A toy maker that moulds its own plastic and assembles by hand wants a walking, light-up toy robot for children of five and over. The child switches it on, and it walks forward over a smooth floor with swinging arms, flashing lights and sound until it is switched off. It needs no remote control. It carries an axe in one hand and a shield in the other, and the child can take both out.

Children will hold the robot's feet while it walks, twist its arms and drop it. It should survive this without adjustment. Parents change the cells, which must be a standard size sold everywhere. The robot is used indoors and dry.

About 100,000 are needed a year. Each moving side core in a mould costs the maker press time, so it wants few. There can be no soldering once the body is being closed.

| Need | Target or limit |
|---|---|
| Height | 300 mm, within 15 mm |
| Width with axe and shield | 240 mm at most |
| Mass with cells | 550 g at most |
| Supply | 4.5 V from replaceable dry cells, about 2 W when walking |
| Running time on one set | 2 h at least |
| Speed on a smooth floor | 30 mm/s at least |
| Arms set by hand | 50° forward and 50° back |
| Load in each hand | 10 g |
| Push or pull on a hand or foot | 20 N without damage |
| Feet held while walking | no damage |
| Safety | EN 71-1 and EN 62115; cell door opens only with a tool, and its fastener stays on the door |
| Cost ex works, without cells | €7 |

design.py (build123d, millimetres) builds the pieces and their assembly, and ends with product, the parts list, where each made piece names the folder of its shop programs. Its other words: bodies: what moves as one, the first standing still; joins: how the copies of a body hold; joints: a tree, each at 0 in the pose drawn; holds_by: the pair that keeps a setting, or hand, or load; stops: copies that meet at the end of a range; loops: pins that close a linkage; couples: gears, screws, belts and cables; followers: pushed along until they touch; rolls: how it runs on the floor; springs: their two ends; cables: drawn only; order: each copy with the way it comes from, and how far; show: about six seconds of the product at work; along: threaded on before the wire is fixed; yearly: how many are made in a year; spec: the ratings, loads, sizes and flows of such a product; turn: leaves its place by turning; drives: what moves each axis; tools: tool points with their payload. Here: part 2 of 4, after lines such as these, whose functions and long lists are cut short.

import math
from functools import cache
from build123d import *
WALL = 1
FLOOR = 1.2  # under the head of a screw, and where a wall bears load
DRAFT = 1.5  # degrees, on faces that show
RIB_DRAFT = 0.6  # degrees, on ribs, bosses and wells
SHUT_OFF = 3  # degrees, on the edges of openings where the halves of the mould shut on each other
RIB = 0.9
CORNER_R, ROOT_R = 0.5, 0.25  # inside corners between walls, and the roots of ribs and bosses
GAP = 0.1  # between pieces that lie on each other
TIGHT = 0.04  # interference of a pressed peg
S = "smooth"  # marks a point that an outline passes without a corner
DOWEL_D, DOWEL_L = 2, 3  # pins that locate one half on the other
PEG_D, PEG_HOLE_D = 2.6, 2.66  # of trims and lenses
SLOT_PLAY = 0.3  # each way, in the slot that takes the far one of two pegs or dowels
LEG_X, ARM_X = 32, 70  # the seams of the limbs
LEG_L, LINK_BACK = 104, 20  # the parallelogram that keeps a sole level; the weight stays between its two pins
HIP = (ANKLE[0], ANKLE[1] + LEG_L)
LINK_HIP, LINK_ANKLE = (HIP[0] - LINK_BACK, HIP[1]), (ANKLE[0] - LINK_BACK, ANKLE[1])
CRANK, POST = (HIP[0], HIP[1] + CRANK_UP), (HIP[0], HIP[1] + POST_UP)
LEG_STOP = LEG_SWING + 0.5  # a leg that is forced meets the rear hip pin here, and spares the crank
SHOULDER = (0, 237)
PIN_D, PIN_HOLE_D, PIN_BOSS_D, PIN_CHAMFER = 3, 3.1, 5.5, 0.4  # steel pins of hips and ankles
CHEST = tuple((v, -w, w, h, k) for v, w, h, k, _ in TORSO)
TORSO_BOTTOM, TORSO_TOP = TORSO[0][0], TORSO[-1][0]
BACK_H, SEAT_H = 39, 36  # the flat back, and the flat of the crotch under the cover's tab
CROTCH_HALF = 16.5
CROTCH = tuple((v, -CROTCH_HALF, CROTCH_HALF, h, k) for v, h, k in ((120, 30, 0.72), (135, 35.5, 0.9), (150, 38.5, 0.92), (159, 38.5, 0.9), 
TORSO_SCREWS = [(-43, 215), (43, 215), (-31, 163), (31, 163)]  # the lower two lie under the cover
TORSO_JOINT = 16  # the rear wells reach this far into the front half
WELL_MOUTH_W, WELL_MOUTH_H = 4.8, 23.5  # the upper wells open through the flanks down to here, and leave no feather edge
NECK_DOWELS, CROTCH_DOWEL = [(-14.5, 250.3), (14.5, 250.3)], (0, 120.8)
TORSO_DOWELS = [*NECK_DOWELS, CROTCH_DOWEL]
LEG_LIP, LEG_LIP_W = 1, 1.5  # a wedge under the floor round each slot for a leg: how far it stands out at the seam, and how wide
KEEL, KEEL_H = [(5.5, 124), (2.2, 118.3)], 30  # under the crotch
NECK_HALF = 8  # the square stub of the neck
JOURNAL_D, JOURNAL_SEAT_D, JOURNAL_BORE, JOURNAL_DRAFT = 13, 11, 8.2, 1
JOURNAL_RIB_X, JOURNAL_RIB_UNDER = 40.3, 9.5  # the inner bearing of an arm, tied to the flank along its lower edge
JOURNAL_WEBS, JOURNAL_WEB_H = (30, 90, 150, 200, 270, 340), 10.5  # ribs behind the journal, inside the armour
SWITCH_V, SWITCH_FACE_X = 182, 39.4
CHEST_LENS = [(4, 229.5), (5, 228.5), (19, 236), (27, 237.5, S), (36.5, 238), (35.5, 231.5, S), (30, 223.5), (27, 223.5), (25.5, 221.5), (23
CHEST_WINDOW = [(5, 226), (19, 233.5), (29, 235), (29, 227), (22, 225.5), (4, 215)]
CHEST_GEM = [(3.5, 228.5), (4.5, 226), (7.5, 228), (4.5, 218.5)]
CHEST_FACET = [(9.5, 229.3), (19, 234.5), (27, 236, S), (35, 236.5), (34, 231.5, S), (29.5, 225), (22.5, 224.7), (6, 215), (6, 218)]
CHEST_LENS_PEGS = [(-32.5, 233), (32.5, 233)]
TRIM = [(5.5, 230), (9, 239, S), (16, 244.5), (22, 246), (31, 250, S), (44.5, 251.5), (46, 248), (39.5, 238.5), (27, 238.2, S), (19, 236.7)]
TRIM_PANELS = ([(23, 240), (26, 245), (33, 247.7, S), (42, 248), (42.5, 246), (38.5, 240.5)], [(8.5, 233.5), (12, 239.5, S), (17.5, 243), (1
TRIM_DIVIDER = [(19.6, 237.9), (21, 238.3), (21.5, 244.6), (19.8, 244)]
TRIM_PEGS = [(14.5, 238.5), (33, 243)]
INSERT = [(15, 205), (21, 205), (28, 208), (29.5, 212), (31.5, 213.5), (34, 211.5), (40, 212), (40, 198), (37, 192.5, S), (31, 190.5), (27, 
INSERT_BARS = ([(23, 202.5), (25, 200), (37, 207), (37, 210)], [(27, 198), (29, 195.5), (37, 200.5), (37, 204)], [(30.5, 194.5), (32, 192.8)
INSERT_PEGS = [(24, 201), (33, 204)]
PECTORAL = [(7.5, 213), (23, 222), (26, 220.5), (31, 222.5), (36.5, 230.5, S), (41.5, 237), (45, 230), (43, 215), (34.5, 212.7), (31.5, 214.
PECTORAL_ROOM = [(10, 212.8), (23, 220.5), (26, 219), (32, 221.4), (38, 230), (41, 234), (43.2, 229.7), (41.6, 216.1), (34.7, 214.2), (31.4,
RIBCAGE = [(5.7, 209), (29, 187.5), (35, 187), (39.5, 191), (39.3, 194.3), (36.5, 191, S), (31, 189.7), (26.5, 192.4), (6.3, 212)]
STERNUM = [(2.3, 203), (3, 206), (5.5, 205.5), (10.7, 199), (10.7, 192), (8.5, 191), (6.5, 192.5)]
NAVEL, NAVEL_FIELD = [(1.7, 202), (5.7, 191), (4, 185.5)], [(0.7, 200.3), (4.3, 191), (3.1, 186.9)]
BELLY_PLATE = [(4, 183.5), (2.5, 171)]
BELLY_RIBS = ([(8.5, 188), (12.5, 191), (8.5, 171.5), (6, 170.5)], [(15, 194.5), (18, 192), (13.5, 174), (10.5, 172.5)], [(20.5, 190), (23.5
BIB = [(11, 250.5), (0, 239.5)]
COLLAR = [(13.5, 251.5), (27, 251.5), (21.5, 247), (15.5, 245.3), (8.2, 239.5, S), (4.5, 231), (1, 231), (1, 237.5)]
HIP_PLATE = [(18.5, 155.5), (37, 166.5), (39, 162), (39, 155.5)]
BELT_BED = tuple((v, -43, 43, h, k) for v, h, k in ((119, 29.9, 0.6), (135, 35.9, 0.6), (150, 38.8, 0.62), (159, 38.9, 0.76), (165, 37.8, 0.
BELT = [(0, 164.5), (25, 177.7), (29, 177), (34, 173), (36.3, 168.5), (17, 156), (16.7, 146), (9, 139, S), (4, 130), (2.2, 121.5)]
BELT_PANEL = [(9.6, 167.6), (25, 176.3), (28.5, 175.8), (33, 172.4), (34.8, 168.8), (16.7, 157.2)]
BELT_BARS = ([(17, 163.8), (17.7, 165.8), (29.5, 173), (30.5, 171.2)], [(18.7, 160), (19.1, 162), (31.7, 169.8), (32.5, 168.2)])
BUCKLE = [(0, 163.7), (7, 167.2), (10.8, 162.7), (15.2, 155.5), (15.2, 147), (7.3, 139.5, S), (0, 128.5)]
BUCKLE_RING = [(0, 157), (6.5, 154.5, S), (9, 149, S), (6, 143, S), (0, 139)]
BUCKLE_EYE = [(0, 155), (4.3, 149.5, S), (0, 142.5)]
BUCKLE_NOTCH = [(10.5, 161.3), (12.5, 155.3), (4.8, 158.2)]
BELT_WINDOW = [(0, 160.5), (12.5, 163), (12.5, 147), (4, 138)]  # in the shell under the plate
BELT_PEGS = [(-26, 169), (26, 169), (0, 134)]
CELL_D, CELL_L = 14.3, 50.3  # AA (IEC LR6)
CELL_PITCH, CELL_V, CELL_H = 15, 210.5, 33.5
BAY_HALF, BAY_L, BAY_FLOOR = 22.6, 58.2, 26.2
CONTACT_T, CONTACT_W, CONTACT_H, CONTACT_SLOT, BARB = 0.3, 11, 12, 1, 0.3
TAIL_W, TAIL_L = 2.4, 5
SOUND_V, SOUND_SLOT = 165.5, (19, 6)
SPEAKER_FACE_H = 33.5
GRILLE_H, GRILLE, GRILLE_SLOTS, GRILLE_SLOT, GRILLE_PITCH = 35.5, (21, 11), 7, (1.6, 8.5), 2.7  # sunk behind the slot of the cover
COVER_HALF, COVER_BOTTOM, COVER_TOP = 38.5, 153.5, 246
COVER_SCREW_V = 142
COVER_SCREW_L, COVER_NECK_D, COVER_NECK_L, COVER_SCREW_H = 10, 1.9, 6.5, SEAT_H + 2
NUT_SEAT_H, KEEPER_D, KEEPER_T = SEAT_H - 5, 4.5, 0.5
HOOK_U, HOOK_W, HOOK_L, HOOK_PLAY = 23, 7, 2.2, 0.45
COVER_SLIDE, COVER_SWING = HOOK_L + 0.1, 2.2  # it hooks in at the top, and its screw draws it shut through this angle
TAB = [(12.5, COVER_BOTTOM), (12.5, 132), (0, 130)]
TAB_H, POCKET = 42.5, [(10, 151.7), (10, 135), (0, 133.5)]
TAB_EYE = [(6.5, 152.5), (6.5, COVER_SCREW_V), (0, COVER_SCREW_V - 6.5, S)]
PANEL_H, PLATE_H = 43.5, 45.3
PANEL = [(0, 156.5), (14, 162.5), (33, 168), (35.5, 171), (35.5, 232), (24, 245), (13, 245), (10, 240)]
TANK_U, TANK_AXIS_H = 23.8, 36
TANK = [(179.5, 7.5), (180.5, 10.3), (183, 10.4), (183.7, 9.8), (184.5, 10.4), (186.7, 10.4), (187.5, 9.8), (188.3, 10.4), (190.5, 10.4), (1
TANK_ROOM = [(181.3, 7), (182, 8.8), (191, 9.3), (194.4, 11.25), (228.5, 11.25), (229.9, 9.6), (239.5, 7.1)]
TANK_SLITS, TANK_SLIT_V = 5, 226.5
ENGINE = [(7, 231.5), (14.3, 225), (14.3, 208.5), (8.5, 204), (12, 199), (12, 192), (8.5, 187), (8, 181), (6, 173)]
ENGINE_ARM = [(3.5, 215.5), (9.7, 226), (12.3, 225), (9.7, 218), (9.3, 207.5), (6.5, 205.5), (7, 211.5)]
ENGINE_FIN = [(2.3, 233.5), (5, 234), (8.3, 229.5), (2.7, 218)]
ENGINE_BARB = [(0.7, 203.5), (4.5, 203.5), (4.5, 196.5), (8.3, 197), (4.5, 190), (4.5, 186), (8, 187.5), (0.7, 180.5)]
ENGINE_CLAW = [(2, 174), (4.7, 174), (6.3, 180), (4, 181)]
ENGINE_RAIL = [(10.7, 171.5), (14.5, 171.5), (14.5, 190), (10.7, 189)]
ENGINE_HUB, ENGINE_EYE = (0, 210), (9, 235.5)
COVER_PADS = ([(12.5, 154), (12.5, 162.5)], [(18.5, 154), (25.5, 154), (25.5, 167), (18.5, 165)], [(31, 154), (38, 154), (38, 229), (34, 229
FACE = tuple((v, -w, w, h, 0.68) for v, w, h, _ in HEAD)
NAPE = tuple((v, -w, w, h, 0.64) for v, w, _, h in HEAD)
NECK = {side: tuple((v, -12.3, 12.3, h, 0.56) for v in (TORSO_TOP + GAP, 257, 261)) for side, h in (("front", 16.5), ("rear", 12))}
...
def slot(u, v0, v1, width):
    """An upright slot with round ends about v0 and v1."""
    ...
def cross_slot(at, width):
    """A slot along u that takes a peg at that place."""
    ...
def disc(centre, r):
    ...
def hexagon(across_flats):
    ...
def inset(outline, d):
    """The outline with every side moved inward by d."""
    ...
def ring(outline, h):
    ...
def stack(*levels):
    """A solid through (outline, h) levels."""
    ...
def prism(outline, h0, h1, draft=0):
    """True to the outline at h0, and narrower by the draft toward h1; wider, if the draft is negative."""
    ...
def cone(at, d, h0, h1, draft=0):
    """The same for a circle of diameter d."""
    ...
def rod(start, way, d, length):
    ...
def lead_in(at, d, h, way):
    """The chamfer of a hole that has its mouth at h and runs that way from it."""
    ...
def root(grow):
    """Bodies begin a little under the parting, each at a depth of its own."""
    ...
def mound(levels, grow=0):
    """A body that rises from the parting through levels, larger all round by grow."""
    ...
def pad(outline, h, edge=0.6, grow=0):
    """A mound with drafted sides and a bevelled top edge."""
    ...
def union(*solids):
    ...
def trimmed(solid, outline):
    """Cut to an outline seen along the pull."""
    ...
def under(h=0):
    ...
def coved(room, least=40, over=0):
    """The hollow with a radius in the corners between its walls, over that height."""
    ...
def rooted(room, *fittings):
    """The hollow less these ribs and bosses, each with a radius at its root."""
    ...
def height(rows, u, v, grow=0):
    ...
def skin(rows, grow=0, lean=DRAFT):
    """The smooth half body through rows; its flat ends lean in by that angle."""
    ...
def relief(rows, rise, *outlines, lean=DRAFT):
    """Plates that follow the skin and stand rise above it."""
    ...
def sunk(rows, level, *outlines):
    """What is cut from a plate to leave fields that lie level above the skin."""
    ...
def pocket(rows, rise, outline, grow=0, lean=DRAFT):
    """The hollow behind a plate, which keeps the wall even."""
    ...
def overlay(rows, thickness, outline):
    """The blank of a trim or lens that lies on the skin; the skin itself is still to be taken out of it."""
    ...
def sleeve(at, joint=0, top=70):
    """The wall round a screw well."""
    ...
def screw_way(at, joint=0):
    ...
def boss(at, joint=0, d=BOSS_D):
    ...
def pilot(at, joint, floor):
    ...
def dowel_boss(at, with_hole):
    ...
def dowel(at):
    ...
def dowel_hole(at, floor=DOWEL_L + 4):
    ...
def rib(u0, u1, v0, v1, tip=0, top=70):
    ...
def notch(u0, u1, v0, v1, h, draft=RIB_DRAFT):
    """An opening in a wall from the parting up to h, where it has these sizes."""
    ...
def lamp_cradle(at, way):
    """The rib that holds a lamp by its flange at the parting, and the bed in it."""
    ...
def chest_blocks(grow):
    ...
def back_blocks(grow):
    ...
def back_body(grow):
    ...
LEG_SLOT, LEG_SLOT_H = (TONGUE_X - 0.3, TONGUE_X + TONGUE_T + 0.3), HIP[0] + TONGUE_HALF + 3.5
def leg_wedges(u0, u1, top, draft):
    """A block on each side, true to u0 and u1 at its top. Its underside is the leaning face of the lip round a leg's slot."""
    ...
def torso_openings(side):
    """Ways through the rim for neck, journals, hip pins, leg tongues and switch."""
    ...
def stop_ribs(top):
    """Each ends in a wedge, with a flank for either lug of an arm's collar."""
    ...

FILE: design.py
def torso_room(side, blocks, walls=(), pockets=()):
    """The hollow of a half, less these walls and what both halves have inside: arm bearings and stops, the switch's pocket and the dowels' lugs."""
    left = 1 if side == "front" else -1
    low, top = SHOULDER[1] - JOURNAL_RIB_UNDER, TORSO_TOP - 0.5
    bearing_rib = [(JOURNAL_RIB_X, top), (JOURNAL_RIB_X, low), (52, low), (52, low + RIB), (JOURNAL_RIB_X + FLOOR, low + RIB), (JOURNAL_RIB_X + FLOOR, top)]
    arm_ribs = [prism(o, 0, 70, -RIB_DRAFT) for o in pairs(bearing_rib)]
    arm_ribs += stop_ribs(top)
    back, end, lip = SWITCH_FACE_X - SWITCH_H - GAP, SWITCH_L / 2 + 0.3, SWITCH_L / 2 - 2
    hook = [(45, end), (back, end), (back, lip), (back - RIB, lip), (back - RIB, end + RIB), (45, end + RIB)]  # along an end of the switch, and a lip behind it
    switch_ribs = [prism([(left * u, SWITCH_V + way * v) for u, v in hook], 0, 70, -RIB_DRAFT) for way in (-1, 1)]
    switch_ribs.append(rib(*sorted((left * (SWITCH_FACE_X - SWITCH_SEAT_L), left * 45)), SWITCH_V - RIB / 2, SWITCH_V + RIB / 2, SWITCH_W / 2 + SWITCH_PLAY))
    pin_gap = notch(*sorted((left * (back - 2 * RIB), left * (back + RIB))), SWITCH_V - end + 0.7, SWITCH_V + end - 0.7, 1.5)  # for the switch's pins
    half, play = (DOWEL_D / 2 + RIB, SLOT_PLAY) if side == "front" else (DOWEL_D / 2 + 0.1, 0)
    dowel_lugs = [rib(u - half, u + half, *((v - half, v + 4) if v > CELL_V else (v - 4, v + half + play))) for u, v in TORSO_DOWELS]
    trunk, *others = blocks
    room = union(coved(trunk.cut(*arm_ribs, *switch_ribs, *walls)), *[coved(block, 20) for block in others], *pockets).cut(*arm_ribs, *walls)
    return rooted(room, *dowel_lugs) + pin_gap


def torso_dowel_holes(grow=0):
    """The two at the neck are round; the one in the crotch is a slot that points at them."""
    (u, v), d, floor = CROTCH_DOWEL, DOWEL_D + 2 * grow, 14 + grow
    return [*[cone(at, d, 0, floor, RIB_DRAFT) for at in NECK_DOWELS], prism(slot(u, v - SLOT_PLAY, v + SLOT_PLAY, d), 0, floor, RIB_DRAFT)]


def peg_holes(rows, pegs):
    return [cone(at, PEG_HOLE_D, height(rows, *at) - 6, 70) for at in pegs]


def chest_pockets(grow=0):
    return [pocket(CHEST, 1.4, outline, grow) for outline in pairs(PECTORAL_ROOM)]


def make_torso_front():
    board_bosses = [(u, BOARD_V + v) for u, v in BOARD_SCREWS]
    fittings = [*[boss(at, TORSO_JOINT) for at in TORSO_SCREWS[2:]], *[boss(at, BOARD_Y) for at in board_bosses],
                rib(-3, 3, BOARD_V + 8, BOARD_V + 8 + RIB, BOARD_Y),  # rest for the board
                *[prism(o, 17, 70, -RIB_DRAFT) for o in pairs(rect(CROTCH_HALF - 1, CROTCH_HALF + 11, TORSO_BOTTOM, TORSO_BOTTOM + 2.7))],  # they thicken the floor round the ends of the slots for the legs
                rib(-8, 8, BOX_TOP + 0.15, BOX_TOP + 0.15 + RIB, HIP[0]),  # the torso hangs on the gearbox here
                rib(-BOX_HALF - 2, BOX_HALF + 2, BOX_TOP - 5, BOX_TOP - 5 + RIB, BOX_FRONT - 4) - notch(-BOX_HALF - GAP, BOX_HALF + GAP, BOX_TOP - 7, BOX_TOP, BOX_FRONT + GAP)]
    with BuildPart() as front:
        add([union(*chest_blocks(0)), pad(both(KEEL), KEEL_H), *leg_wedges(CROTCH_HALF - 3, LEG_SLOT[1] + LEG_LIP_W, LEG_SLOT_H + LEG_LIP_W, DRAFT)])
        add(relief(CHEST, 1.4, *pairs(PECTORAL, RIBCAGE, STERNUM), both(BELLY_PLATE)))
        add(relief(CHEST, 0.8, *pairs(*BELLY_RIBS, COLLAR, HIP_PLATE), both(BIB), both(NAVEL)))
        add(sunk(CHEST, 0.2, both(NAVEL_FIELD)), mode=Mode.SUBTRACT)
        add(rooted(torso_room("front", chest_blocks(-WALL), pockets=chest_pockets()), *fittings).cut(*[boss(at, TORSO_JOINT) for at in TORSO_SCREWS[:2]]), mode=Mode.SUBTRACT)
        split(bisect_by=Plane.XY)
        add(torso_openings("front"), mode=Mode.SUBTRACT)
        add([prism(both(CHEST_WINDOW), 36, 60), prism(both(BELT_WINDOW), 28, 60), *peg_holes(CHEST, CHEST_LENS_PEGS[:1] + BELT_PEGS[:2] + both(TRIM_PEGS + INSERT_PEGS)), *peg_holes(CROTCH, BELT_PEGS[2:])], mode=Mode.SUBTRACT)
        add(prism(cross_slot(CHEST_LENS_PEGS[1], PEG_HOLE_D), height(CHEST, *CHEST_LENS_PEGS[1]) - 6, 70), mode=Mode.SUBTRACT)  # for the far peg of the lens
        add([pilot(at, TORSO_JOINT, height(CHEST, *at, -WALL) - 1.2) for at in TORSO_SCREWS], mode=Mode.SUBTRACT)
        add([pilot(at, BOARD_Y, height(CHEST, *at, -WALL)) for at in board_bosses] + torso_dowel_holes(), mode=Mode.SUBTRACT)
    return front.part


def bay(grow):
    """The hollow for the cells."""
    return prism(inset(rect(-BAY_HALF, BAY_HALF, CELL_V - BAY_L / 2, CELL_V + BAY_L / 2), -grow), BAY_FLOOR - grow, BACK_H + 5, -RIB_DRAFT)


# Each contact: its middle, its width, and the end of the bay (1 at the top) where it stands
CONTACTS = {"plus": (CELL_PITCH, CONTACT_W, 1), "minus": (-CELL_PITCH, CONTACT_W, -1),
            "upper": (-CELL_PITCH / 2, CONTACT_W + CELL_PITCH, 1), "lower": (CELL_PITCH / 2, CONTACT_W + CELL_PITCH, -1)}


def contact_guides():
    """Ribs at both ends of the bay, and the slots behind them. A contact is pressed in between their lips and two pads, and its barbs bite the sides."""
    ribs, slots, pads = [], [], []
    for u, width, end in CONTACTS.values():
        wall = CELL_V + end * BAY_L / 2
        for edge in (-1, 1):
            at = u + edge * width / 2
            ribs.append(prism(rect(*sorted((at - edge * 1.2, at + edge * 2.8)), *sorted((wall + end * 0.7, wall - end * (CONTACT_SLOT + 1)))), BAY_FLOOR - 0.5, BACK_H + 6, RIB_DRAFT))
            pads.append(prism(rect(*sorted((at - edge * 2.4, at - edge * 3.6)), *sorted((wall + end * 0.7, wall - end * (CONTACT_SLOT - CONTACT_T + TIGHT)))), BAY_FLOOR - 0.5, BAY_FLOOR + 2.9))
        slots.append(prism(rect(u - (width + GAP) / 2, u + (width + GAP) / 2, *sorted((wall, wall - end * CONTACT_SLOT))), BAY_FLOOR, BACK_H + 1))
        if width == CONTACT_W:
            slots.append(prism(rect(u - TAIL_W / 2 - 0.2, u + TAIL_W / 2 + 0.2, *sorted((wall, wall - end * CONTACT_SLOT))), BAY_FLOOR - WALL - 1, BAY_FLOOR + 1))
    return ribs, slots, pads


def grille_pocket(grow):
    return prism(moved(rect(-GRILLE[0] / 2 - grow, GRILLE[0] / 2 + grow, -GRILLE[1] / 2 - grow, GRILLE[1] / 2 + grow), 0, SOUND_V), GRILLE_H - grow, BACK_H + 3, -DRAFT)


def screw_race(width, h0, h1):
    """Room for the cover's screw while the cover slides off its hooks."""
    return prism(slot(0, COVER_SCREW_V - COVER_SLIDE - 0.2, COVER_SCREW_V, width), h0, h1, -RIB_DRAFT)


def well_mouths():
    """They cut back the flank where an upper screw well breaks through it."""
    r = WELL_MOUTH_W / 2
    flared = r + (BACK_H - WELL_MOUTH_H - r) * tan(DRAFT)
    mouth = [(-flared, BACK_H), (-r, WELL_MOUTH_H + r - 0.1), (0, WELL_MOUTH_H, S), (r, WELL_MOUTH_H + r - 0.1), (flared, BACK_H)]
    return [Plane.YZ * prism(moved(mouth, v), u, 1.2 * u) for u, v in TORSO_SCREWS[:2]]


def make_torso_rear():
    guides, slots, pads = contact_guides()
    speaker, nut = (0, SOUND_V), (0, COVER_SCREW_V)
    speaker_ring = cone(speaker, SPEAKER_D + 2.4, SPEAKER_FACE_H - 1.5, 70, -RIB_DRAFT)
    speaker_seat = union(cone(speaker, SPEAKER_D + 0.2, 20, SPEAKER_FACE_H), cone(speaker, SPEAKER_D - 3, 20, 45, RIB_DRAFT)) & back_body(-WALL)
    motor_rib = rib(MOTOR_FACE_X + MOTOR_L + 0.5, 45, MOTOR[1] - 5, MOTOR[1] - 5 + RIB, 7)  # it backs the motor
    room = torso_room("rear", back_blocks(-WALL), [motor_rib, speaker_ring, bay(WALL)]) + speaker_seat
    fittings = [*[sleeve(at, -TORSO_JOINT) for at in TORSO_SCREWS[2:]], grille_pocket(WALL), screw_race(7.6, NUT_SEAT_H - 2.6, 50),
                rib(-BAY_HALF, -11, LEAD_COMB_V, LEAD_COMB_V + RIB, LEAD_COMB_H - 3, BAY_FLOOR - 0.5).cut(*[notch(u - 0.5, u + 0.5, LEAD_COMB_V - 1, LEAD_COMB_V + 2, LEAD_COMB_H + 0.6) for u in LEAD_COMB]),
                *[rib(u - RIB / 2, u + RIB / 2, TORSO_BOTTOM, v, 0.5) for u, v in TORSO_SCREWS[2:]],  # they tie the lower wells to the wall
                rib(-6, 6, 186, 186 + RIB, GAP - BOX_REAR, BAY_FLOOR - 0.5)]  # it backs the gearbox
    with BuildPart() as rear:
        add([back_body(0), pad(both(KEEL), KEEL_H)])
        add(stack((rect(-39.5, 39.5, COVER_TOP + HOOK_PLAY, 250.5), BACK_H - 1), (rect(-38.7, 38.7, COVER_TOP + HOOK_PLAY + 0.1, 248.3), BACK_H + WALL)))  # the ledge over the cover
        add(rooted(room, *fittings).cut(*[sleeve(at, -TORSO_JOINT) for at in TORSO_SCREWS[:2]]), mode=Mode.SUBTRACT)
        split(bisect_by=Plane.XY)
        add([sleeve(at, -TORSO_JOINT, 0) for at in TORSO_SCREWS] + [dowel(at) for at in TORSO_DOWELS])
        add([*torso_openings("rear"), coved(bay(0).cut(*guides)), *[screw_way(at, -TORSO_JOINT) for at in TORSO_SCREWS]], mode=Mode.SUBTRACT)
        add(well_mouths(), mode=Mode.SUBTRACT)
        add(slots, mode=Mode.SUBTRACT)
        add(pads)
        for outline in pairs(rect(HOOK_U - HOOK_W / 2 - 0.4, HOOK_U + HOOK_W / 2 + 0.4, COVER_TOP - WALL - HOOK_L - 0.5, COVER_TOP + HOOK_PLAY - 0.05)):
            add([prism(outline, BACK_H - WALL - 0.1, 45), prism(moved(outline, 0, 3.6), BACK_H, 45)], mode=Mode.SUBTRACT)
        add(coved(grille_pocket(0)), mode=Mode.SUBTRACT)
        with BuildSketch(Plane.XY.offset(GRILLE_H)):
            with Locations(speaker):
                with GridLocations(GRILLE_PITCH, 1, GRILLE_SLOTS, 1):
                    SlotOverall(GRILLE_SLOT[1], GRILLE_SLOT[0], rotation=90)
        extrude(amount=-WALL, mode=Mode.SUBTRACT)
        add([screw_race(2.9, NUT_SEAT_H + 0.8, 45), screw_race(KEEPER_D + 0.5, SEAT_H - KEEPER_T - 0.4, 45), cone(nut, 2.7, 25, 45)], mode=Mode.SUBTRACT)
        add(prism(moved(hexagon(5 - 2 * TIGHT), *nut), 25, NUT_SEAT_H), mode=Mode.SUBTRACT)  # takes a nut ISO 4032 M2.5
    return rear.part


def tank(u, profile):
    """A jetpack tank: the crown of a turned body."""
    points = [(profile[0][0], 0), *profile, (profile[-1][0], 0)]
    body = Solid.revolve(Face(ring([(u + r, v) for v, r in points], TANK_AXIS_H)), 180, Axis((u, 0, TANK_AXIS_H), (0, -1, 0)))
    return body - under(PANEL_H - WALL - 0.2)


@cache
def cover_body(grow):
    """Panel, tanks and engine, without the flat plate round them."""
    base = BACK_H + grow * 0.3
    panel = stack((inset(both(PANEL), -grow), base), (inset(both(PANEL), 1.2 - grow), PANEL_H + grow))
    engine = stack((inset(both(ENGINE), -grow - 0.4), PANEL_H - 1 + grow), (inset(both(ENGINE), 0.5 - grow), PLATE_H + grow))
    profile = [(v, r + WALL + grow) for v, r in TANK_ROOM] if grow else TANK
    on_panel = prism(inset(both(PANEL), 1.4 - grow), BACK_H, 50, DRAFT)
    if grow == -WALL:
        panel, engine = coved(panel, over=BACK_H), coved(engine, over=PANEL_H - 1 + grow + GAP)
    return union(panel, engine, *[tank(u, profile) & on_panel for u in (-TANK_U, TANK_U)])


def cover_hooks():
    return pairs(rect(HOOK_U - HOOK_W / 2, HOOK_U + HOOK_W / 2, COVER_TOP - WALL, COVER_TOP + HOOK_L))


def make_cover():
    top, hook_h = BACK_H + WALL, BACK_H - WALL - GAP
    slits = [prism(rect(u - 0.55, u + 0.55, TANK_SLIT_V - 1.5, TANK_SLIT_V + 1.5), PANEL_H + 0.5, 55) for side in (-1, 1) for i in range(TANK_SLITS) for u in [side * TANK_U + 3 * (i - TANK_SLITS // 2)]]
    slit_floor = [rod((side * TANK_U, 220, TANK_AXIS_H), (0, 1, 0), 2 * TANK[-3][1] - 1, 12) for side in (-1, 1)]
    with BuildPart() as cover:
        with BuildSketch(Plane.XY.offset(BACK_H)):
            with Locations((0, (COVER_BOTTOM + COVER_TOP) / 2)):
                RectangleRounded(2 * COVER_HALF, COVER_TOP - COVER_BOTTOM, 1)
        extrude(amount=WALL)
        add(cover_body(0))
        add([prism(o, top - 0.5, h, 8) for o, h in [(both(COVER_PADS[0]), TAB_H), *[(o, top + 1) for o in pairs(*COVER_PADS[1:])]]])
        add([prism(o, PANEL_H - 0.5, PLATE_H + rise, 12) for outline, rise in ((ENGINE_FIN, 1.2), (ENGINE_RAIL, -0.6)) for o in pairs(outline)])
        add([prism(o, PLATE_H - 0.3, PLATE_H + rise, 15) for outline, rise in ((ENGINE_ARM, 1.8), (ENGINE_BARB, 1.4), (ENGINE_CLAW, 1)) for o in pairs(outline)])
        add([cone(ENGINE_HUB, 12, PLATE_H - 0.3, PLATE_H + 1.7, 15), cone(ENGINE_HUB, 9, PLATE_H + 1, PLATE_H + 2.7, 25)])
        for at in (ENGINE_EYE, (-ENGINE_EYE[0], ENGINE_EYE[1])):
            add([cone(at, 9.2, PANEL_H - 0.5, top - 0.5, -DRAFT), cone(at, 9.2, PANEL_H - 0.5, PLATE_H, 20), cone(at, 5, PLATE_H - 0.5, PLATE_H + 1.1, 35)])
        add(cover_body(-WALL), mode=Mode.SUBTRACT)
        add(union(*slits).cut(*slit_floor), mode=Mode.SUBTRACT)
        # The tab with the screw
        add([prism(both(TAB), SEAT_H, BACK_H), prism(both(TAB), BACK_H, TAB_H, 2 * DRAFT), prism(rect(-11, 11, COVER_BOTTOM - 1, COVER_BOTTOM + 1), BACK_H, TAB_H)])
        add(prism(both(POCKET), TAB_H, SEAT_H + WALL, 2 * DRAFT), mode=Mode.SUBTRACT)
        add(prism(both(TAB_EYE), SEAT_H + 1, SEAT_H + 4, 2 * DRAFT))
        add([cone((0, COVER_SCREW_V), 6.2, COVER_SCREW_H, 45), cone((0, COVER_SCREW_V), 2.7, 30, 45)], mode=Mode.SUBTRACT)
        # Two hooks under the ledge, and two ribs on the cells
        for outline in cover_hooks():
            add([prism(outline, hook_h - 1.3, hook_h), prism([(u, min(v, COVER_TOP)) for u, v in outline], hook_h, BACK_H)])
        add([rib(-BAY_HALF + 2, BAY_HALF - 2, v, v + RIB, CELL_H + CELL_D / 2 + 0.2, 50) & cover_body(-WALL / 2) for v in (CELL_V - 13, CELL_V + 12)])
        with BuildSketch(Plane.XY.offset(BACK_H)):
            with Locations((0, SOUND_V)):
                RectangleRounded(*SOUND_SLOT, 1)
        extrude(amount=10, mode=Mode.SUBTRACT)
    return cover.part


# ---- Lenses and trims of the chest, each glued by its pegs ----
def pegs(rows, places, bed=None):
    """They reach from the middle of a trim, which lies on its bed, through the skin."""
    return [cone(at, PEG_D + 0.04, height(bed or rows, *at) + 2.5, height(rows, *at) - 3, RIB_DRAFT) & skin(bed or rows, GAP + WALL / 2) for at in places]


def make_chest_lens():
    with BuildPart() as lens:
        add(overlay(CHEST, WALL, both(CHEST_LENS)))
        add(relief(CHEST, 2.1, *pairs(CHEST_FACET)) + relief(CHEST, 2.8, both(CHEST_GEM)))
        add(skin(CHEST, GAP), mode=Mode.SUBTRACT)
        add(pegs(CHEST, CHEST_LENS_PEGS))
    return lens.part


@cache
def make_left_trim():
    with BuildPart() as trim:
        add(overlay(CHEST, WALL, TRIM))
        add(relief(CHEST, 2.1, *TRIM_PANELS, TRIM_DIVIDER))
        add(sunk(CHEST, 1.5, *[inset(panel, 1) for panel in TRIM_PANELS]), mode=Mode.SUBTRACT)
        add(skin(CHEST, GAP), mode=Mode.SUBTRACT)
        add(pegs(CHEST, TRIM_PEGS))
    return trim.part


def make_right_trim():
    return make_left_trim().mirror(Plane.YZ)


@cache
def make_left_insert():
    with BuildPart() as insert:
        add(overlay(CHEST, 1, INSERT))
        add(relief(CHEST, 1.6, *INSERT_BARS))
        add(skin(CHEST, GAP), mode=Mode.SUBTRACT)
        add(pegs(CHEST, INSERT_PEGS))
    return insert.part


def make_right_insert():
    return make_left_insert().mirror(Plane.YZ)


def make_belt():
    with BuildPart() as belt:
        add(overlay(BELT_BED, WALL, both(BELT)))
        add(relief(BELT_BED, 1.7, *pairs(BELT_PANEL)) + relief(BELT_BED, 2.1, both(BUCKLE)))
        add(sunk(BELT_BED, 1.2, both(BUCKLE_RING), *pairs(BUCKLE_NOTCH)), mode=Mode.SUBTRACT)
        add(relief(BELT_BED, 2.4, *pairs(*BELT_BARS), both(BUCKLE_EYE)))
        add(skin(BELT_BED, GAP), mode=Mode.SUBTRACT)
        add(pegs(CHEST, BELT_PEGS[:2], BELT_BED) + pegs(CROTCH, BELT_PEGS[2:], BELT_BED))
    return belt.part

# ---- Head ----
NECK_CUT = rect(-20, 20, TORSO_TOP - 3.8, TORSO_TOP + 10)  # the open end of the stub


@cache
def head_body(side, grow):
    ears = [pad(o, h, 1, grow) for outline, h in ((EAR, EAR_H), (EAR_LOBE, EAR_LOBE_H)) for o in pairs(outline)]
    stub = prism(inset(rect(-NECK_HALF, NECK_HALF, TORSO_TOP - 4 + grow, TORSO_TOP + 3), -grow), NECK_HALF + grow, root(grow), -RIB_DRAFT)
    return union(skin(FACE if side == "front" else NAPE, grow), skin(NECK[side], grow), stub if grow == -WALL else trimmed(stub, NECK_CUT), *ears)


def neck_flange():
    """It lies under the top of the torso."""
    return trimmed(prism(rect(-NECK_HALF - 3, NECK_HALF + 3, TORSO_TOP - 4, TORSO_TOP - WALL - 0.3), -1, NECK_HALF + 3, DRAFT), NECK_CUT)


def neck_way():
    return notch(-4, 4, TORSO_TOP - 6, TORSO_TOP + 1, 3, SHUT_OFF)


def make_head_front():
    cradle, bed = lamp_cradle((0, HEAD_LAMP_V), 90)
    fittings = [boss(HEAD_SCREW, HEAD_JOINT), cradle, *[dowel_boss(at, True) for at in HEAD_DOWELS]]
    with BuildPart() as head:
        add([head_body("front", 0), neck_flange()])
        add(relief(FACE, 0.7, *pairs(BROW)))
        add([prism(o, EAR_H - 0.5, EAR_H + 0.7, 20) for v in EAR_RIDGES for o in pairs(rect(19.5, 23.3, v - 1.3, v + 1.3))])
        add(head_body("front", -WALL).cut(*fittings), mode=Mode.SUBTRACT)
        split(bisect_by=Plane.XY)
        add([neck_way(), bed, pilot(HEAD_SCREW, HEAD_JOINT, 21), *[dowel_hole(at, 11) for at in HEAD_DOWELS]], mode=Mode.SUBTRACT)
        add([cone(flipped([EYE])[0], EYE_HOLE_D, 12, 40), prism(cross_slot(EYE, EYE_HOLE_D), 12, 40), *peg_holes(FACE, MASK_PEGS)], mode=Mode.SUBTRACT)  # one eye's hole is a slot, behind the mask
    return head.part


def nape_room(grow=0):
    return union(head_body("rear", grow - WALL), pocket(NAPE, 2.6, inset(both(NAPE_BAND), 1.2), grow))


def make_head_rear():
    cradle, bed = lamp_cradle((0, HEAD_LAMP_V), 90)
    fittings = [sleeve(HEAD_SCREW, -HEAD_JOINT), cradle, *[dowel_boss(at, False) for at in HEAD_DOWELS]]
    with BuildPart() as head:
        add([head_body("rear", 0), neck_flange()])
        add(relief(NAPE, 0.8, *pairs(NAPE_WING, NAPE_JAW)))
        add(relief(NAPE, 1.4, both(NAPE_RIB), both(NAPE_PLATE)))
        add(relief(NAPE, 2.6, both(NAPE_BAND)))
        add(nape_room().cut(*fittings), mode=Mode.SUBTRACT)
        split(bisect_by=Plane.XY)
        add([sleeve(HEAD_SCREW, -HEAD_JOINT, 0), *[dowel(at) for at in HEAD_DOWELS]])
        add([neck_way(), bed, screw_way(HEAD_SCREW, -HEAD_JOINT)], mode=Mode.SUBTRACT)
    return head.part


def crest(grow):
    return pad(both(CREST), CREST_H, 0.8, grow) - under(6 + grow)


def mask_land():
    """Cuts the steep edges of the jaw square."""
    return notch(-30, 30, 240, EYE[1] + 6, MASK_LAND_H, SHUT_OFF)


def make_mask():
    with BuildPart() as mask:
        add([overlay(FACE, 1.2, both(MASK)), crest(0)])
        add(relief(FACE, 2.1, *pairs(MASK_GILL), both(MASK_NOSE)) + relief(FACE, 2.6, *pairs(MASK_CHEEK)))
        add(relief(FACE, 1.8, *[disc(at, EYE_RING_D / 2) for at in both([EYE])]))
        add(sunk(FACE, 1.4, *pairs(MASK_GILL_FIELD)), mode=Mode.SUBTRACT)
        add(relief(FACE, 3.2, both(MASK_KEEL), disc(MASK_MOUTH, 4.2)))
        add(relief(FACE, 3.9, rect(-1.1, 1.1, MASK_MOUTH[1] - 3.3, MASK_MOUTH[1] + 3.3)))
        add([skin(FACE, GAP), crest(-WALL), mask_land(), *[cone(at, EYE_D + 0.4, 5, 40) for at in both([EYE])]], mode=Mode.SUBTRACT)
        add(pegs(FACE, MASK_PEGS))
    return mask.part


def make_eye_lens():
    with BuildPart() as lens:
        with BuildSketch(Plane.XY.offset(EYE_BAR_H)):
            with Locations((0, EYE[1])):
                SlotCenterToCenter(2 * EYE[0], EYE_D + 0.8)
        extrude(amount=1.2)
        add([cone(at, EYE_D + 0.15, EYE_BAR_H, EYE_TIP_H, RIB_DRAFT) for at in both([EYE])])
        fillet(lens.edges().group_by(Axis.Z)[-1], 1.8)
        add([cone(at, EYE_D - 2.4, EYE_BAR_H, EYE_TIP_H - 1.5, 2) for at in both([EYE])], mode=Mode.SUBTRACT)
    return lens.part


# ---- Arms. Each half is drawn bulging toward +x, and mirrored for the other arm ----
def other_hand(part):
    return part.mirror(Plane.XY)


def vault(r, foot, bottom):
    """A round-topped outline about the shoulder's axis, standing on a foot of that half width."""
    return [(foot, bottom), polar(SHOULDER, r, -30), (*polar(SHOULDER, r, 90), S), polar(SHOULDER, r, 210), (-foot, bottom)]


def vaulted(levels, grow):
    """A mound of vaults, each with its height."""
    return stack(*[(vault(r + grow, foot + grow, bottom - grow), h + grow if h else root(grow)) for r, foot, bottom, h in levels])


def wing(half, bottom, top):
    return [(half, bottom), (half - 2, top - 3), (half - 8, top), (8 - half, top), (2 - half, top - 3), (-half, bottom)]


@cache
def shoulder_body(side, grow):
    r, low = SHOULDER_R, SHOULDER_BOTTOM
    if side == "inner":
        return vaulted(((r, 20, low, 0), (r - 0.25, 19.7, low + 0.3, 11.5), (16.5, 17.5, low + 0.6, SHOULDER_IN)), grow)
    drum = vaulted(((r, 20, low, 0), (r - 0.15, 19.8, low + 0.2, 7), (r - 0.3, 20.5, low + 6.5, SHOULDER_OUT)), grow)
    dome = vaulted(((18.3, 15, 223, 0), (17.8, 14.7, 223.5, 18), (14, 12.5, 224.5, 22), (7.5, 8, 226, 25)), grow)
    fin = [(wing(20, 219.3, 238), 0), (wing(19.5, 219.8, 237.5), 12), (wing(17, 222.5, 236.5), 23), (wing(15, 223.6, 233), 27.5), (wing(14.3, 224.2, 228.2), 29.5)]
    return union(drum, dome, mound(fin[:-1] if grow else fin, grow))


def band(r0, r1, a0, a1):
    """A piece of a ring round the shoulder."""
    mid = (a0 + a1) / 2
    return [polar(SHOULDER, r1, a0), (*polar(SHOULDER, r1, mid), S), polar(SHOULDER, r1, a1), polar(SHOULDER, r0, a1), (*polar(SHOULDER, r0, mid), S), polar(SHOULDER, r0, a0)]


def lens_window():
    return Pos(*SHOULDER) * Rot(0, 0, LENS_PULL) * notch(17.5, 30, -LENS_WINDOW_L / 2, LENS_WINDOW_L / 2, LENS_WINDOW_HALF, SHUT_OFF)


def upper_arm_depth(side, v):
    depth, fall = UPPER_ARM_SIDES[side]
    return depth - fall * (UPPER_ARM[0][1] - v)


def upper_arm_body(side, grow, shift=0, spread=0):
    outline = inset(moved(both(UPPER_ARM), UPPER_ARM_U), -grow)

    def level(less):
        return lambda v: upper_arm_depth(side, v) - less + grow + shift

    plate = inset(moved(both(UPPER_ARM_PLATE), UPPER_ARM_U), -grow)
    return union(stack((inset(outline, -spread), root(grow)), (inset(outline, 0.3), level(4)), (inset(outline, 3.4), level(0))), stack((plate, level(1)), (inset(plate, 0.5), level(-UPPER_ARM_PLATE_H))))


def shoulder_opening(side):
    """Where the upper arm passes into the armour."""
    return upper_arm_body(side, 0.15, spread=ARM_WAY_SPREAD) & notch(-30, 30, 209, 224, 20, SHUT_OFF)


def arm_peg(side, at, shift=0):
    """A peg of the armour or forearm that keys the upper arm through a hole in its side."""
    return cone(at, ARM_PEG_D, upper_arm_depth(side, at[1]) + shift - WALL - 0.6, 30, -RIB_DRAFT)


def shoulder_crest(side):
    """The ledge behind the lens, the raised band down the back of the armour, and its chevron with rungs."""
    r, wide = SHOULDER_R, 11.3 if side == "inner" else 10.5

    def bevelled(rise, a0, a1, h):
        return stack(*[(band(r - 2 + rise / 2, r + rise - less, a0 + 2 * less, a1 - 2 * less), top) for less, top in ((0, 0), (0.1, h - 0.8), (0.9, h + 0.2))])

    def pointed(*steps):
        return stack(*[([(-r - 6, v + 5), (6 - r, v - 5), (0, v - 5), (0, 270), (-r - 6, 270)], h) for v, h in steps])

    return [bevelled(1.7, LENS_TO + 1, 103, wide), bevelled(1, 100, 211, wide - 0.6) & pointed((226, -1), (226.3, 6), (230.5, 12)),
            bevelled(1.9, 107, 203, 6.3) & pointed((229.5, -1), (235, 7)), *[bevelled(2.7, a0, a1, 3.6) for a0, a1 in ((115, 122), (124, 131), (133, 140), (142, 184))]]


def crest_hollow(grow):
    return union(*[prism(inset(band(SHOULDER_R - 5, SHOULDER_R + rise, a0, a1), -grow), h + grow, -1, -RIB_DRAFT) for rise, a0, a1, h in ((0.7, 110, 183, 4.6), (-0.25, 89, 192, 8.3))])


SHOULDER_BAR = UPPER_ARM[0][1] + 0.7


def journal_webs():
    """A boss behind the journal, and ribs from it to the walls and to a bar over the upper arm."""
    webs = [Pos(*SHOULDER) * Rot(0, 0, a) * rib(3, min(30, (SHOULDER[1] - SHOULDER_BAR - 0.5) / max(-math.sin(math.radians(a)), 0.1)), -RIB / 2, RIB / 2, JOURNAL_WEB_H) for a in JOURNAL_WEBS]
    return [boss(SHOULDER, JOURNAL_WEB_H, JOURNAL_SEAT_D), rib(-30, 30, SHOULDER_BAR, SHOULDER_BAR + RIB, JOURNAL_WEB_H), *webs]


def dowel_spur():
    """It ties the dowel's boss to the bar."""
    (u, v), half = SHOULDER_DOWEL, (DOWEL_D + RIB) / 2
    return rib(u - half, u + half, SHOULDER_BAR + RIB / 2, v, JOURNAL_WEB_H)


def shoulder_shell(side):
    cradle, bed = lamp_cradle(SHOULDER_LAMP, 0)
    inner, room = side == "inner", coved(shoulder_body(side, -WALL), 70)
    fittings = [sleeve(SHOULDER_SCREW) if inner else boss(SHOULDER_SCREW), dowel_boss(SHOULDER_DOWEL, not inner), cradle, rib(LEAD_GRIP_U, LEAD_GRIP_U + WALL, SHOULDER_LAMP[1] - 2.8, SHOULDER_LAMP[1] + 2.8)]
    grooves = [rod((LEAD_GRIP_U - 0.5, SHOULDER_LAMP[1] + way * LAMP_PITCH / 2, 0), (1, 0, 0), WIRE_D - GAP, WALL + 1) for way in (-1, 1)]
    with BuildPart() as shell:
        add([shoulder_body(side, 0), *shoulder_crest(side)])
        if not inner:
            add([mound(((rect(u - 7, u, 220 + 0.02 * u, 229), 0), (rect(u - 7, u - 0.5, 220.6, 228.5), h - 2.5), (rect(u - 7, u - 2.5, 221.5, 226), h))) for u, h in ((17.7, 23), (20.4, 17))])
        add(union(rooted(room, *journal_webs()) - dowel_spur() if inner else room, crest_hollow(0)).cut(*fittings), mode=Mode.SUBTRACT)
        split(bisect_by=Plane.XY)
        add([shoulder_opening(side), lens_window(), bed, *grooves], mode=Mode.SUBTRACT)
        add([arm_peg(side, at) & shoulder_body(side, -WALL / 2) for at in ARM_PEGS[side]])
        if inner:
            seat = ARM_X - LEVER_X - LEVER_BORE_L
            add([cone(SHOULDER, JOURNAL_D, SHOULDER_IN - 0.5, seat, JOURNAL_DRAFT), cone(SHOULDER, JOURNAL_SEAT_D, seat, JOURNAL_TIP, JOURNAL_DRAFT), dowel(SHOULDER_DOWEL)])
            chamfer(shell.edges().group_by(Axis.Z)[-1], 0.3)
            flats = cone((0, 0), JOURNAL_D, JOURNAL_TIP - COLLAR_T, JOURNAL_TIP + 1) - prism(hexagon(COLLAR_AF), JOURNAL_TIP - COLLAR_T, JOURNAL_TIP + 1, DRAFT)
            add([Pos(*SHOULDER) * flats, journal_bore(0), screw_way(SHOULDER_SCREW)], mode=Mode.SUBTRACT)
        else:
            add([pilot(SHOULDER_SCREW, 0, SHOULDER_OUT - WALL), dowel_hole(SHOULDER_DOWEL, 16)], mode=Mode.SUBTRACT)
    return shell.part


JOURNAL_TIP = ARM_X - LEVER_X + COLLAR_T + 0.2


def journal_bore(grow):
    return cone(SHOULDER, JOURNAL_BORE + 2 * grow, JOURNAL_WEB_H - 1, JOURNAL_TIP + (0 if grow else 1), RIB_DRAFT)


@cache
def make_right_outer_shoulder():
    return shoulder_shell("outer")


@cache
def make_left_inner_shoulder():
    return shoulder_shell("inner")


def make_left_outer_shoulder():
    return other_hand(make_right_outer_shoulder())


def make_right_inner_shoulder():
    return other_hand(make_left_inner_shoulder())


def lens_shell(r0, r1, half=14):
    """Part of a tube about the shoulder's axis, in the lens's frame: u along the axis, v across the pull."""
    return rod((-half, 0, 0), (1, 0, 0), 2 * r1, 2 * half) - rod((-half, 0, 0), (1, 0, 0), 2 * r0, 2 * half)


def lens_v(degrees):
    return (SHOULDER_R + LENS_T - 0.6) * math.sin(math.radians(degrees - LENS_PULL))


def make_shoulder_lens():
    r, arc = SHOULDER_R + GAP, (LENS_TO - LENS_FROM) / 2
    outline = both([(u, lens_v(a)) for u, a in ((10.5, LENS_TO), (11.3, 36), (8.8, 20), (8.8, 2), (10, -2), (10.5, LENS_FROM))])
    chevrons = [both([(0, lens_v(28)), (7, lens_v(44)), (7, lens_v(76)), (5, lens_v(76)), (5, lens_v(46)), (0, lens_v(34))]), both([(0, lens_v(41)), (3, lens_v(49)), (3, lens_v(76))])]
    bars = [rect(-6.6, 6.6, lens_v(a), lens_v(a + 3)) for a in (2, 8, 14)] + [both([(u, lens_v(a + da)) for u, da in ((2.5, -3), (3, 0), (7.5, 0), (7.5, 3))]) for a in (-19, -9)]
    edge = [(u - 0.1, lens_v(a)) for u, a in ((10.6, LENS_TO - 6), (11.3, 36), (8.8, 20), (8.8, 2), (10, -2), (10.4, LENS_FROM + 6))]
    rims = [*pairs(edge + moved(edge, -1)[::-1]), rect(-8.5, 8.5, lens_v(20.5), lens_v(23.5))]
    with BuildPart() as lens:
        add(lens_shell(r, r + LENS_T) & prism(outline, 0, 40))
        add(Plane.YZ * prism([(0, 0), polar((0, 0), 60, 90 - arc), polar((0, 0), 60, 90 + arc)], -20, 20), mode=Mode.INTERSECT)
        add([lens_shell(r + 0.5, r + LENS_T + 0.7) & prism(o, 0, 40) for o in chevrons + bars + rims])
        for way in (-1, 1):  # a foot in each end of the window
            end, half = way * (LENS_WINDOW_L / 2 - GAP), LENS_WINDOW_HALF - GAP
            add(lens_shell(r - 1.8, r + 0.5, half) & prism(rect(-half, half, *sorted((end, end - way * WALL))), 0, 40))
    return lens.part


def upper_arm_half(side):
    inner = side == "inner"
    room, bosses, ribs = upper_arm_body(side, -WALL), [dowel_boss(at, inner) for at in UPPER_ARM_DOWELS], [rib(-15, 18, v, v + RIB) for v in ELBOW_RIBS]
    with BuildPart() as half:
        add(upper_arm_body(side, 0))
        for v, d, rise in ((207, 8, 0.9), (207, 4.5, 1.5), (197.5, 6.5, 1.2)):  # the round bosses on its side
            add(cone((UPPER_ARM_U, v), d, upper_arm_depth(side, v) - 0.5, upper_arm_depth(side, v) + UPPER_ARM_PLATE_H + rise, 12))
        add(stack((rect(13, 16.9, 190, 202), 0), (rect(13, 16.7, 201, 201.8), 5.5)))  # the wedge on its front
        add(coved(room.cut(*bosses, *ribs)) if inner else rooted(coved(room, 70), *ribs).cut(*bosses), mode=Mode.SUBTRACT)
        split(bisect_by=Plane.XY)
        add([cone(at, ARM_PEG_D + 1.5 * GAP, 4, 30) for at in (*ARM_PEGS[side], ELBOW_PEG)], mode=Mode.SUBTRACT)
        if inner:
            add([dowel_hole(at, upper_arm_depth(side, at[1]) - 2) for at in UPPER_ARM_DOWELS], mode=Mode.SUBTRACT)
        else:
            add([dowel(at) for at in UPPER_ARM_DOWELS])
    return half.part


@cache
def make_right_outer_upper_arm():
    return upper_arm_half("outer")


@cache
def make_left_inner_upper_arm():
    return upper_arm_half("inner")


def make_left_outer_upper_arm():
    return other_hand(make_right_outer_upper_arm())


def make_right_inner_upper_arm():
    return other_hand(make_left_inner_upper_arm())


FOREARM_PLACE = Pos(*ELBOW) * Rot(0, 0, -90 - FOREARM_DIP)  # in the frame of the shoulder
FOREARM_SHIFT = {"outer": -FOREARM_OUT, "inner": FOREARM_OUT}


def forearm_openings(side):
    """For the upper arm, and for the fist's tenon."""
    return [FOREARM_PLACE.inverse() * (upper_arm_body(side, 0.2, FOREARM_SHIFT[side], ARM_WAY_SPREAD) & notch(-30, 30, 160, 196, 20, SHUT_OFF)), notch(-TENON_HALF - GAP, TENON_HALF + GAP, WRIST - 3, WRIST + 1, TENON_T + GAP, SHUT_OFF)]


def forearm_half(side):
    inner = side == "inner"
    seat = upper_arm_depth(side, ELBOW_PEG[1]) + FOREARM_SHIFT[side] + 0.7
    peg = union(arm_peg(side, ELBOW_PEG, FOREARM_SHIFT[side]), cone(ELBOW_PEG, ELBOW_BOSS_D, seat, 30, -RIB_DRAFT))
    fittings = [sleeve(FOREARM_SCREW) if inner else boss(FOREARM_SCREW), dowel_boss(FOREARM_DOWEL, not inner), rib(-12, 12, -12, ELBOW_SEAT_V), rib(*ELBOW_RIM, -3) - skin(FOREARM, -ELBOW_RIM_T)]
    fittings.append(rib(FOREARM_DOWEL[0], 16, FOREARM_DOWEL[1] - 1.2, FOREARM_DOWEL[1] + 1.2))  # it ties the dowel's boss to the wall
    if inner:  # the short peg stands near the rim, on a pad
        fittings.append(FOREARM_PLACE.inverse() * cone(ELBOW_PEG, ELBOW_PAD_D, seat - 1.3, 30, -RIB_DRAFT))
    else:  # the long one is cored, and has two webs
        u, v = ELBOW_PEG
        fittings += [FOREARM_PLACE.inverse() * rib(*web, seat + 0.3) for web in ((u - 12, u + 14, v - FLOOR / 2, v + FLOOR / 2), (u - FLOOR / 2, u + FLOOR / 2, v - 14, v))]
    with BuildPart() as half:
        add(skin(FOREARM))
        add(relief(FOREARM, 0.6, FOREARM_GUARD, *([] if inner else [FOREARM_PANEL]), disc((0, -2), 4.8)))
        add(skin(FOREARM, -WALL).cut(*fittings), mode=Mode.SUBTRACT)
        split(bisect_by=Plane.XY)
        add(forearm_openings(side), mode=Mode.SUBTRACT)
        add(FOREARM_PLACE.inverse() * peg & skin(FOREARM, -WALL / 3))
        if inner:
            add(dowel(FOREARM_DOWEL))
            add(screw_way(FOREARM_SCREW), mode=Mode.SUBTRACT)
        else:
            add([pilot(FOREARM_SCREW, 0, height(FOREARM, *FOREARM_SCREW, -WALL)), dowel_hole(FOREARM_DOWEL, 6)], mode=Mode.SUBTRACT)
            add(FOREARM_PLACE.inverse() * cone(ELBOW_PEG, ARM_PEG_D - 2 * RIB, seat - 3, seat + 3, RIB_DRAFT), mode=Mode.SUBTRACT)
    return half.part


@cache
def make_right_outer_forearm():
    return forearm_half("outer")


@cache
def make_left_inner_forearm():
    return forearm_half("inner")


def make_left_outer_forearm():
    return other_hand(make_right_outer_forearm())


def make_right_inner_forearm():
    return other_hand(make_left_inner_forearm())


def fist_body(side, grow):
    outline, depth = both(FIST), FIST_OUT if side == "outer" else FIST_IN
    return mound(((outline, 0), (inset(outline, 0.25), depth - 4.5), (inset(outline, 1.2), depth - 1.7), (inset(outline, 3.3), depth)), grow)


def grip_peg(mouth, way, d, before, length):
    """A peg or its socket, of diameter d at the mouth, and tapered along the way in."""
    return Plane(mouth, z_dir=way) * cone((0, 0), d + 2 * before * tan(GRIP_TAPER), -before, length, GRIP_TAPER)


def fist_socket(hand):
    """For the axe's peg in the top of the right fist, or the shield's in the front of the left."""
    mouth, way = ((-FIST_TOP, AXE_V, GRIP_H[hand]), (1, 0, 0)) if hand == "right" else ((0, FINGER_TIP_V, GRIP_H[hand]), (-tan(SHIELD_TIP), -1, 0))
    return grip_peg(mouth, way, GRIP_D[hand], 15, GRIP_L + 2)


def fist_half(side, hand=None):
    inner = side == "inner"
    depth = FIST_IN if inner else FIST_OUT
    rests = {"right": [rib(-6, -4.5, AXE_V - 5.3, AXE_V + 5.3)], "left": [rib(-7.2, 5.3, AXE_V + 1, AXE_V + 2.5)], None: []}[hand]  # the far bearing of a peg
    bosses = [dowel_boss(at, inner) for at in FIST_DOWELS]
    with BuildPart() as half:
        add(fist_body(side, 0))
        for finger in range(4):
            u = (finger - 1.5) * FINGER_PITCH
            joint = rect(u - FINGER_PITCH / 2 + 0.3, u + FINGER_PITCH / 2 - 0.3, KNUCKLE_V + 1.5, FINGER_TIP_V)
            add([pad(joint, depth - 4.5), pad(moved(inset(joint, 0.1), 0, -1.5), depth - (0.3 if inner else 1), 1.2)])
        if inner:  # the thumb
            add(pad([(-13.6, 48), (-13.6, 56), (-4, 57.5), (-3, 51)], depth + 1.5, 1.2))
        add(rooted(coved(fist_body(side, -FLOOR), 55), *rests).cut(*bosses) if inner else fist_body(side, -WALL).cut(*bosses), mode=Mode.SUBTRACT)
        add([prism(rect(-TENON_HALF, TENON_HALF, WRIST - 3, WRIST + 1), 0, TENON_T), prism(rect(-TENON_HALF - 2, TENON_HALF + 2, WRIST - WALL - 1.8, WRIST - WALL - 0.2), 0, 6.5, DRAFT)])
        split(bisect_by=Plane.XY)
        if inner:
            add([fist_socket(hand), *[dowel_hole(at, depth - 2.5) for at in FIST_DOWELS]], mode=Mode.SUBTRACT)
        else:
            add([dowel(at) for at in FIST_DOWELS])
    return half.part


@cache
def make_right_outer_fist():
    return fist_half("outer")


def make_right_inner_fist():
    return other_hand(fist_half("inner", "right"))


def make_left_outer_fist():
    return other_hand(make_right_outer_fist())


SOCKET_SQUARE = Rot(0, 0, SHIELD_TIP)  # lays the left fist so that its socket runs along v


def make_left_inner_fist():
    return Part([SOCKET_SQUARE * fist_half("inner", "left").solid()])


def axe_bore():
    """It cores the peg out."""
    return Plane.XZ * cone((0, 0), GRIP_D["right"] - 3.6, 0.5, 25, -RIB_DRAFT)


def make_axe():
    with BuildPart() as axe:
        for way in (-1, 1):
            add(prism(both(AXE), 0, way * 1.5, 12))
            add([prism(o, way * 1.2, way * 2.2, 25) for o in pairs(*AXE_RELIEFS)] + [prism(both([(0, 19), (4.5, 15), (4.5, 1)]), way * 1.2, way * 2.2, 25)])
        add(grip_peg((0, -AXE_LIFT, 0), (0, -1, 0), GRIP_D["right"] + 2 * TIGHT, AXE_LIFT + 1, GRIP_L))
        add(axe_bore(), mode=Mode.SUBTRACT)
    return axe.part


def make_shield():
    with BuildPart() as shield:
        add(skin(SHIELD_DOME) & prism(both(SHIELD), 0, 14, DRAFT))
        add(relief(SHIELD_DOME, 0.9, *pairs(*SHIELD_FLAMES, SHIELD_EYE, SHIELD_JAW), both(SHIELD_BROW)))
        add(relief(SHIELD_DOME, 1.6, both(SHIELD_BOSS), both(SHIELD_NOSE)))
        add(sunk(SHIELD_DOME, 0.15, both(SHIELD_FIELD), *[disc(at, 2.3) for at in both([SHIELD_DIMPLE])]), mode=Mode.SUBTRACT)
        add(relief(SHIELD_DOME, 1.2, both(SHIELD_GEM)))
        add(skin(SHIELD_DOME, -SHIELD_RIM), mode=Mode.SUBTRACT)
        add(skin(SHIELD_DOME, -WALL) & prism(both(SHIELD_ROOM), -1.5, 20, DRAFT), mode=Mode.SUBTRACT)
        floor = height(SHIELD_DOME, *SHIELD_SOCKET) - WALL
        add(grip_peg((*SHIELD_SOCKET, 0), (0, 0, -1), GRIP_D["left"] + 2 * TIGHT, floor + 0.6, GRIP_L))
        add([Pos(*SHIELD_SOCKET) * Rot(0, 0, a) * stack((rect(-5.5, 5.5, -RIB / 2, RIB / 2), 2.5), (rect(-16, 16, -0.6, 0.6), floor + 3)) & skin(SHIELD_DOME, -WALL / 2) for a in (0, 60, 120)])  # gussets
        add(cone(SHIELD_SOCKET, GRIP_D["left"] - 3, -GRIP_L, floor - 0.3, RIB_DRAFT), mode=Mode.SUBTRACT)
    return shield.part


def make_lever():
    """An O-ring in its hub grips the journal, and its fork takes the post of the leg. The rim of the hub bears on the torso's rib and keeps the arm in."""
    reach = math.dist(SHOULDER, POST)
    with BuildPart() as lever:
        with BuildSketch():
            with BuildLine():
                Polyline((-6, 0), (-4.4, 6 - reach), (-4.4, -reach - 5), (4.4, -reach - 5), (4.4, 6 - reach), (6, 0), close=True)
            make_face()
            with Locations((0, -reach - 3)):
                SlotOverall(14, POST_D + 0.25, rotation=90, mode=Mode.SUBTRACT)
            with Locations((0, -reach / 2 - 1)):
                SlotOverall(reach / 2, 5, rotation=90, mode=Mode.SUBTRACT)
            Polygon((0, -reach - 2.2), (-3.3, -reach - 5.5), (3.3, -reach - 5.5), align=None, mode=Mode.SUBTRACT)  # lead-in of the fork
        extrude(amount=LEVER_T)
        add(cone((0, 0), LEVER_D, 0, LEVER_HUB_L, 1))
        chamfer(lever.edges().group_by(Axis.Z)[-1], 0.3)
        add([cone((0, 0), LEVER_D - 2.6, LEVER_HUB_L, LEVER_BORE_L, 1), cone((0, 0), JOURNAL_SEAT_D + 0.15, LEVER_BORE_L, -1, RIB_DRAFT), lead_in((0, 0), JOURNAL_SEAT_D, LEVER_BORE_L, -1)], mode=Mode.SUBTRACT)
        add(cone((0, 0), RING_GROOVE_D, 0, RING_GROOVE_W), mode=Mode.SUBTRACT)
    return lever.part


def make_collar():
    """Glued on the six flats at the journal's end. It keeps the lever on, and its two lugs meet the stop ribs of the torso."""
    with BuildPart() as collar:
        with BuildSketch() as outline:
            for size, end in zip(STOP_LUGS, (Align.MAX, Align.MIN)):
                Rectangle(*size, align=(Align.CENTER, end))
            Circle(COLLAR_D / 2)
            fillet(outline.vertices().filter_by(lambda v: 1 < abs(v.Y) < COLLAR_D / 2), CORNER_R)
        extrude(amount=COLLAR_T, taper=RIB_DRAFT)
        add(prism(hexagon(COLLAR_AF + TIGHT), COLLAR_T, 0, DRAFT), mode=Mode.SUBTRACT)
    return collar.part


# ---- Legs, drawn like the arms ----
@cache
def thigh_body(side, grow):
    body = skin(THIGH, grow)
    if side == "inner":
        body = union(body, pad(HIP_BLOCK, HIP_BLOCK_H, 1, grow))
    elif grow:
        body = union(body, cone(HIP_WHEEL, 2 * (HIP_WHEEL_R - 0.5 + grow), 8, HIP_WHEEL_H - HIP_SPOKE_H + grow, 3))
    return body if grow == -WALL else trimmed(body, THIGH_CUT)


def spokes(centre, r, h0, h1):
    """The three-cornered hollows between the spokes of a wheel."""
    step = 360 / SPOKES
    return [prism([polar(centre, 0.25 * r, a), polar(centre, 0.8 * r, a - step / 3), (*polar(centre, 0.8 * r, a), S), polar(centre, 0.8 * r, a + step / 3)], h0, h1) for a in range(0, 360, int(step))]


def tongue_way():
    """The tongue leaves through the top of the inner half here, and has this room under it."""
    return notch(HIP[0] - TONGUE_HALF, HIP[0] + TONGUE_HALF, 145, POST[1] + TONGUE_HALF, HIP_BLOCK_H - TONGUE_T, SHUT_OFF)


def link_guide(v):
    return rib(LINK_HIP[0] - 2.5, LINK_HIP[0] + 2.5, v, v + RIB, LINK_T / 2 + LINK_PLAY)


def link_fork():
    """The link draws a little toward the hip at each end of a step."""
    u, v, half = LINK_HIP[0], THIGH_GUIDES[0], LINK_W / 2 + LINK_PLAY
    return rib(THIGH_SCREWS[0][0], u + half + 1.7, v - RIB / 2, v + RIB / 2) - notch(u - half, u + half + 0.2, v - 2, v + 2, LINK_T / 2 + LINK_PLAY)


def stop_slot(grow):
    """The rear hip pin meets its ends."""
    u, v = polar(HIP, LINK_BACK, 180 - LEG_STOP)
    travel = v - HIP[1] - (STOP_SLOT_W - PIN_D) / 2
    return slot(u, HIP[1] - travel, HIP[1] + travel, STOP_SLOT_W + 2 * grow)
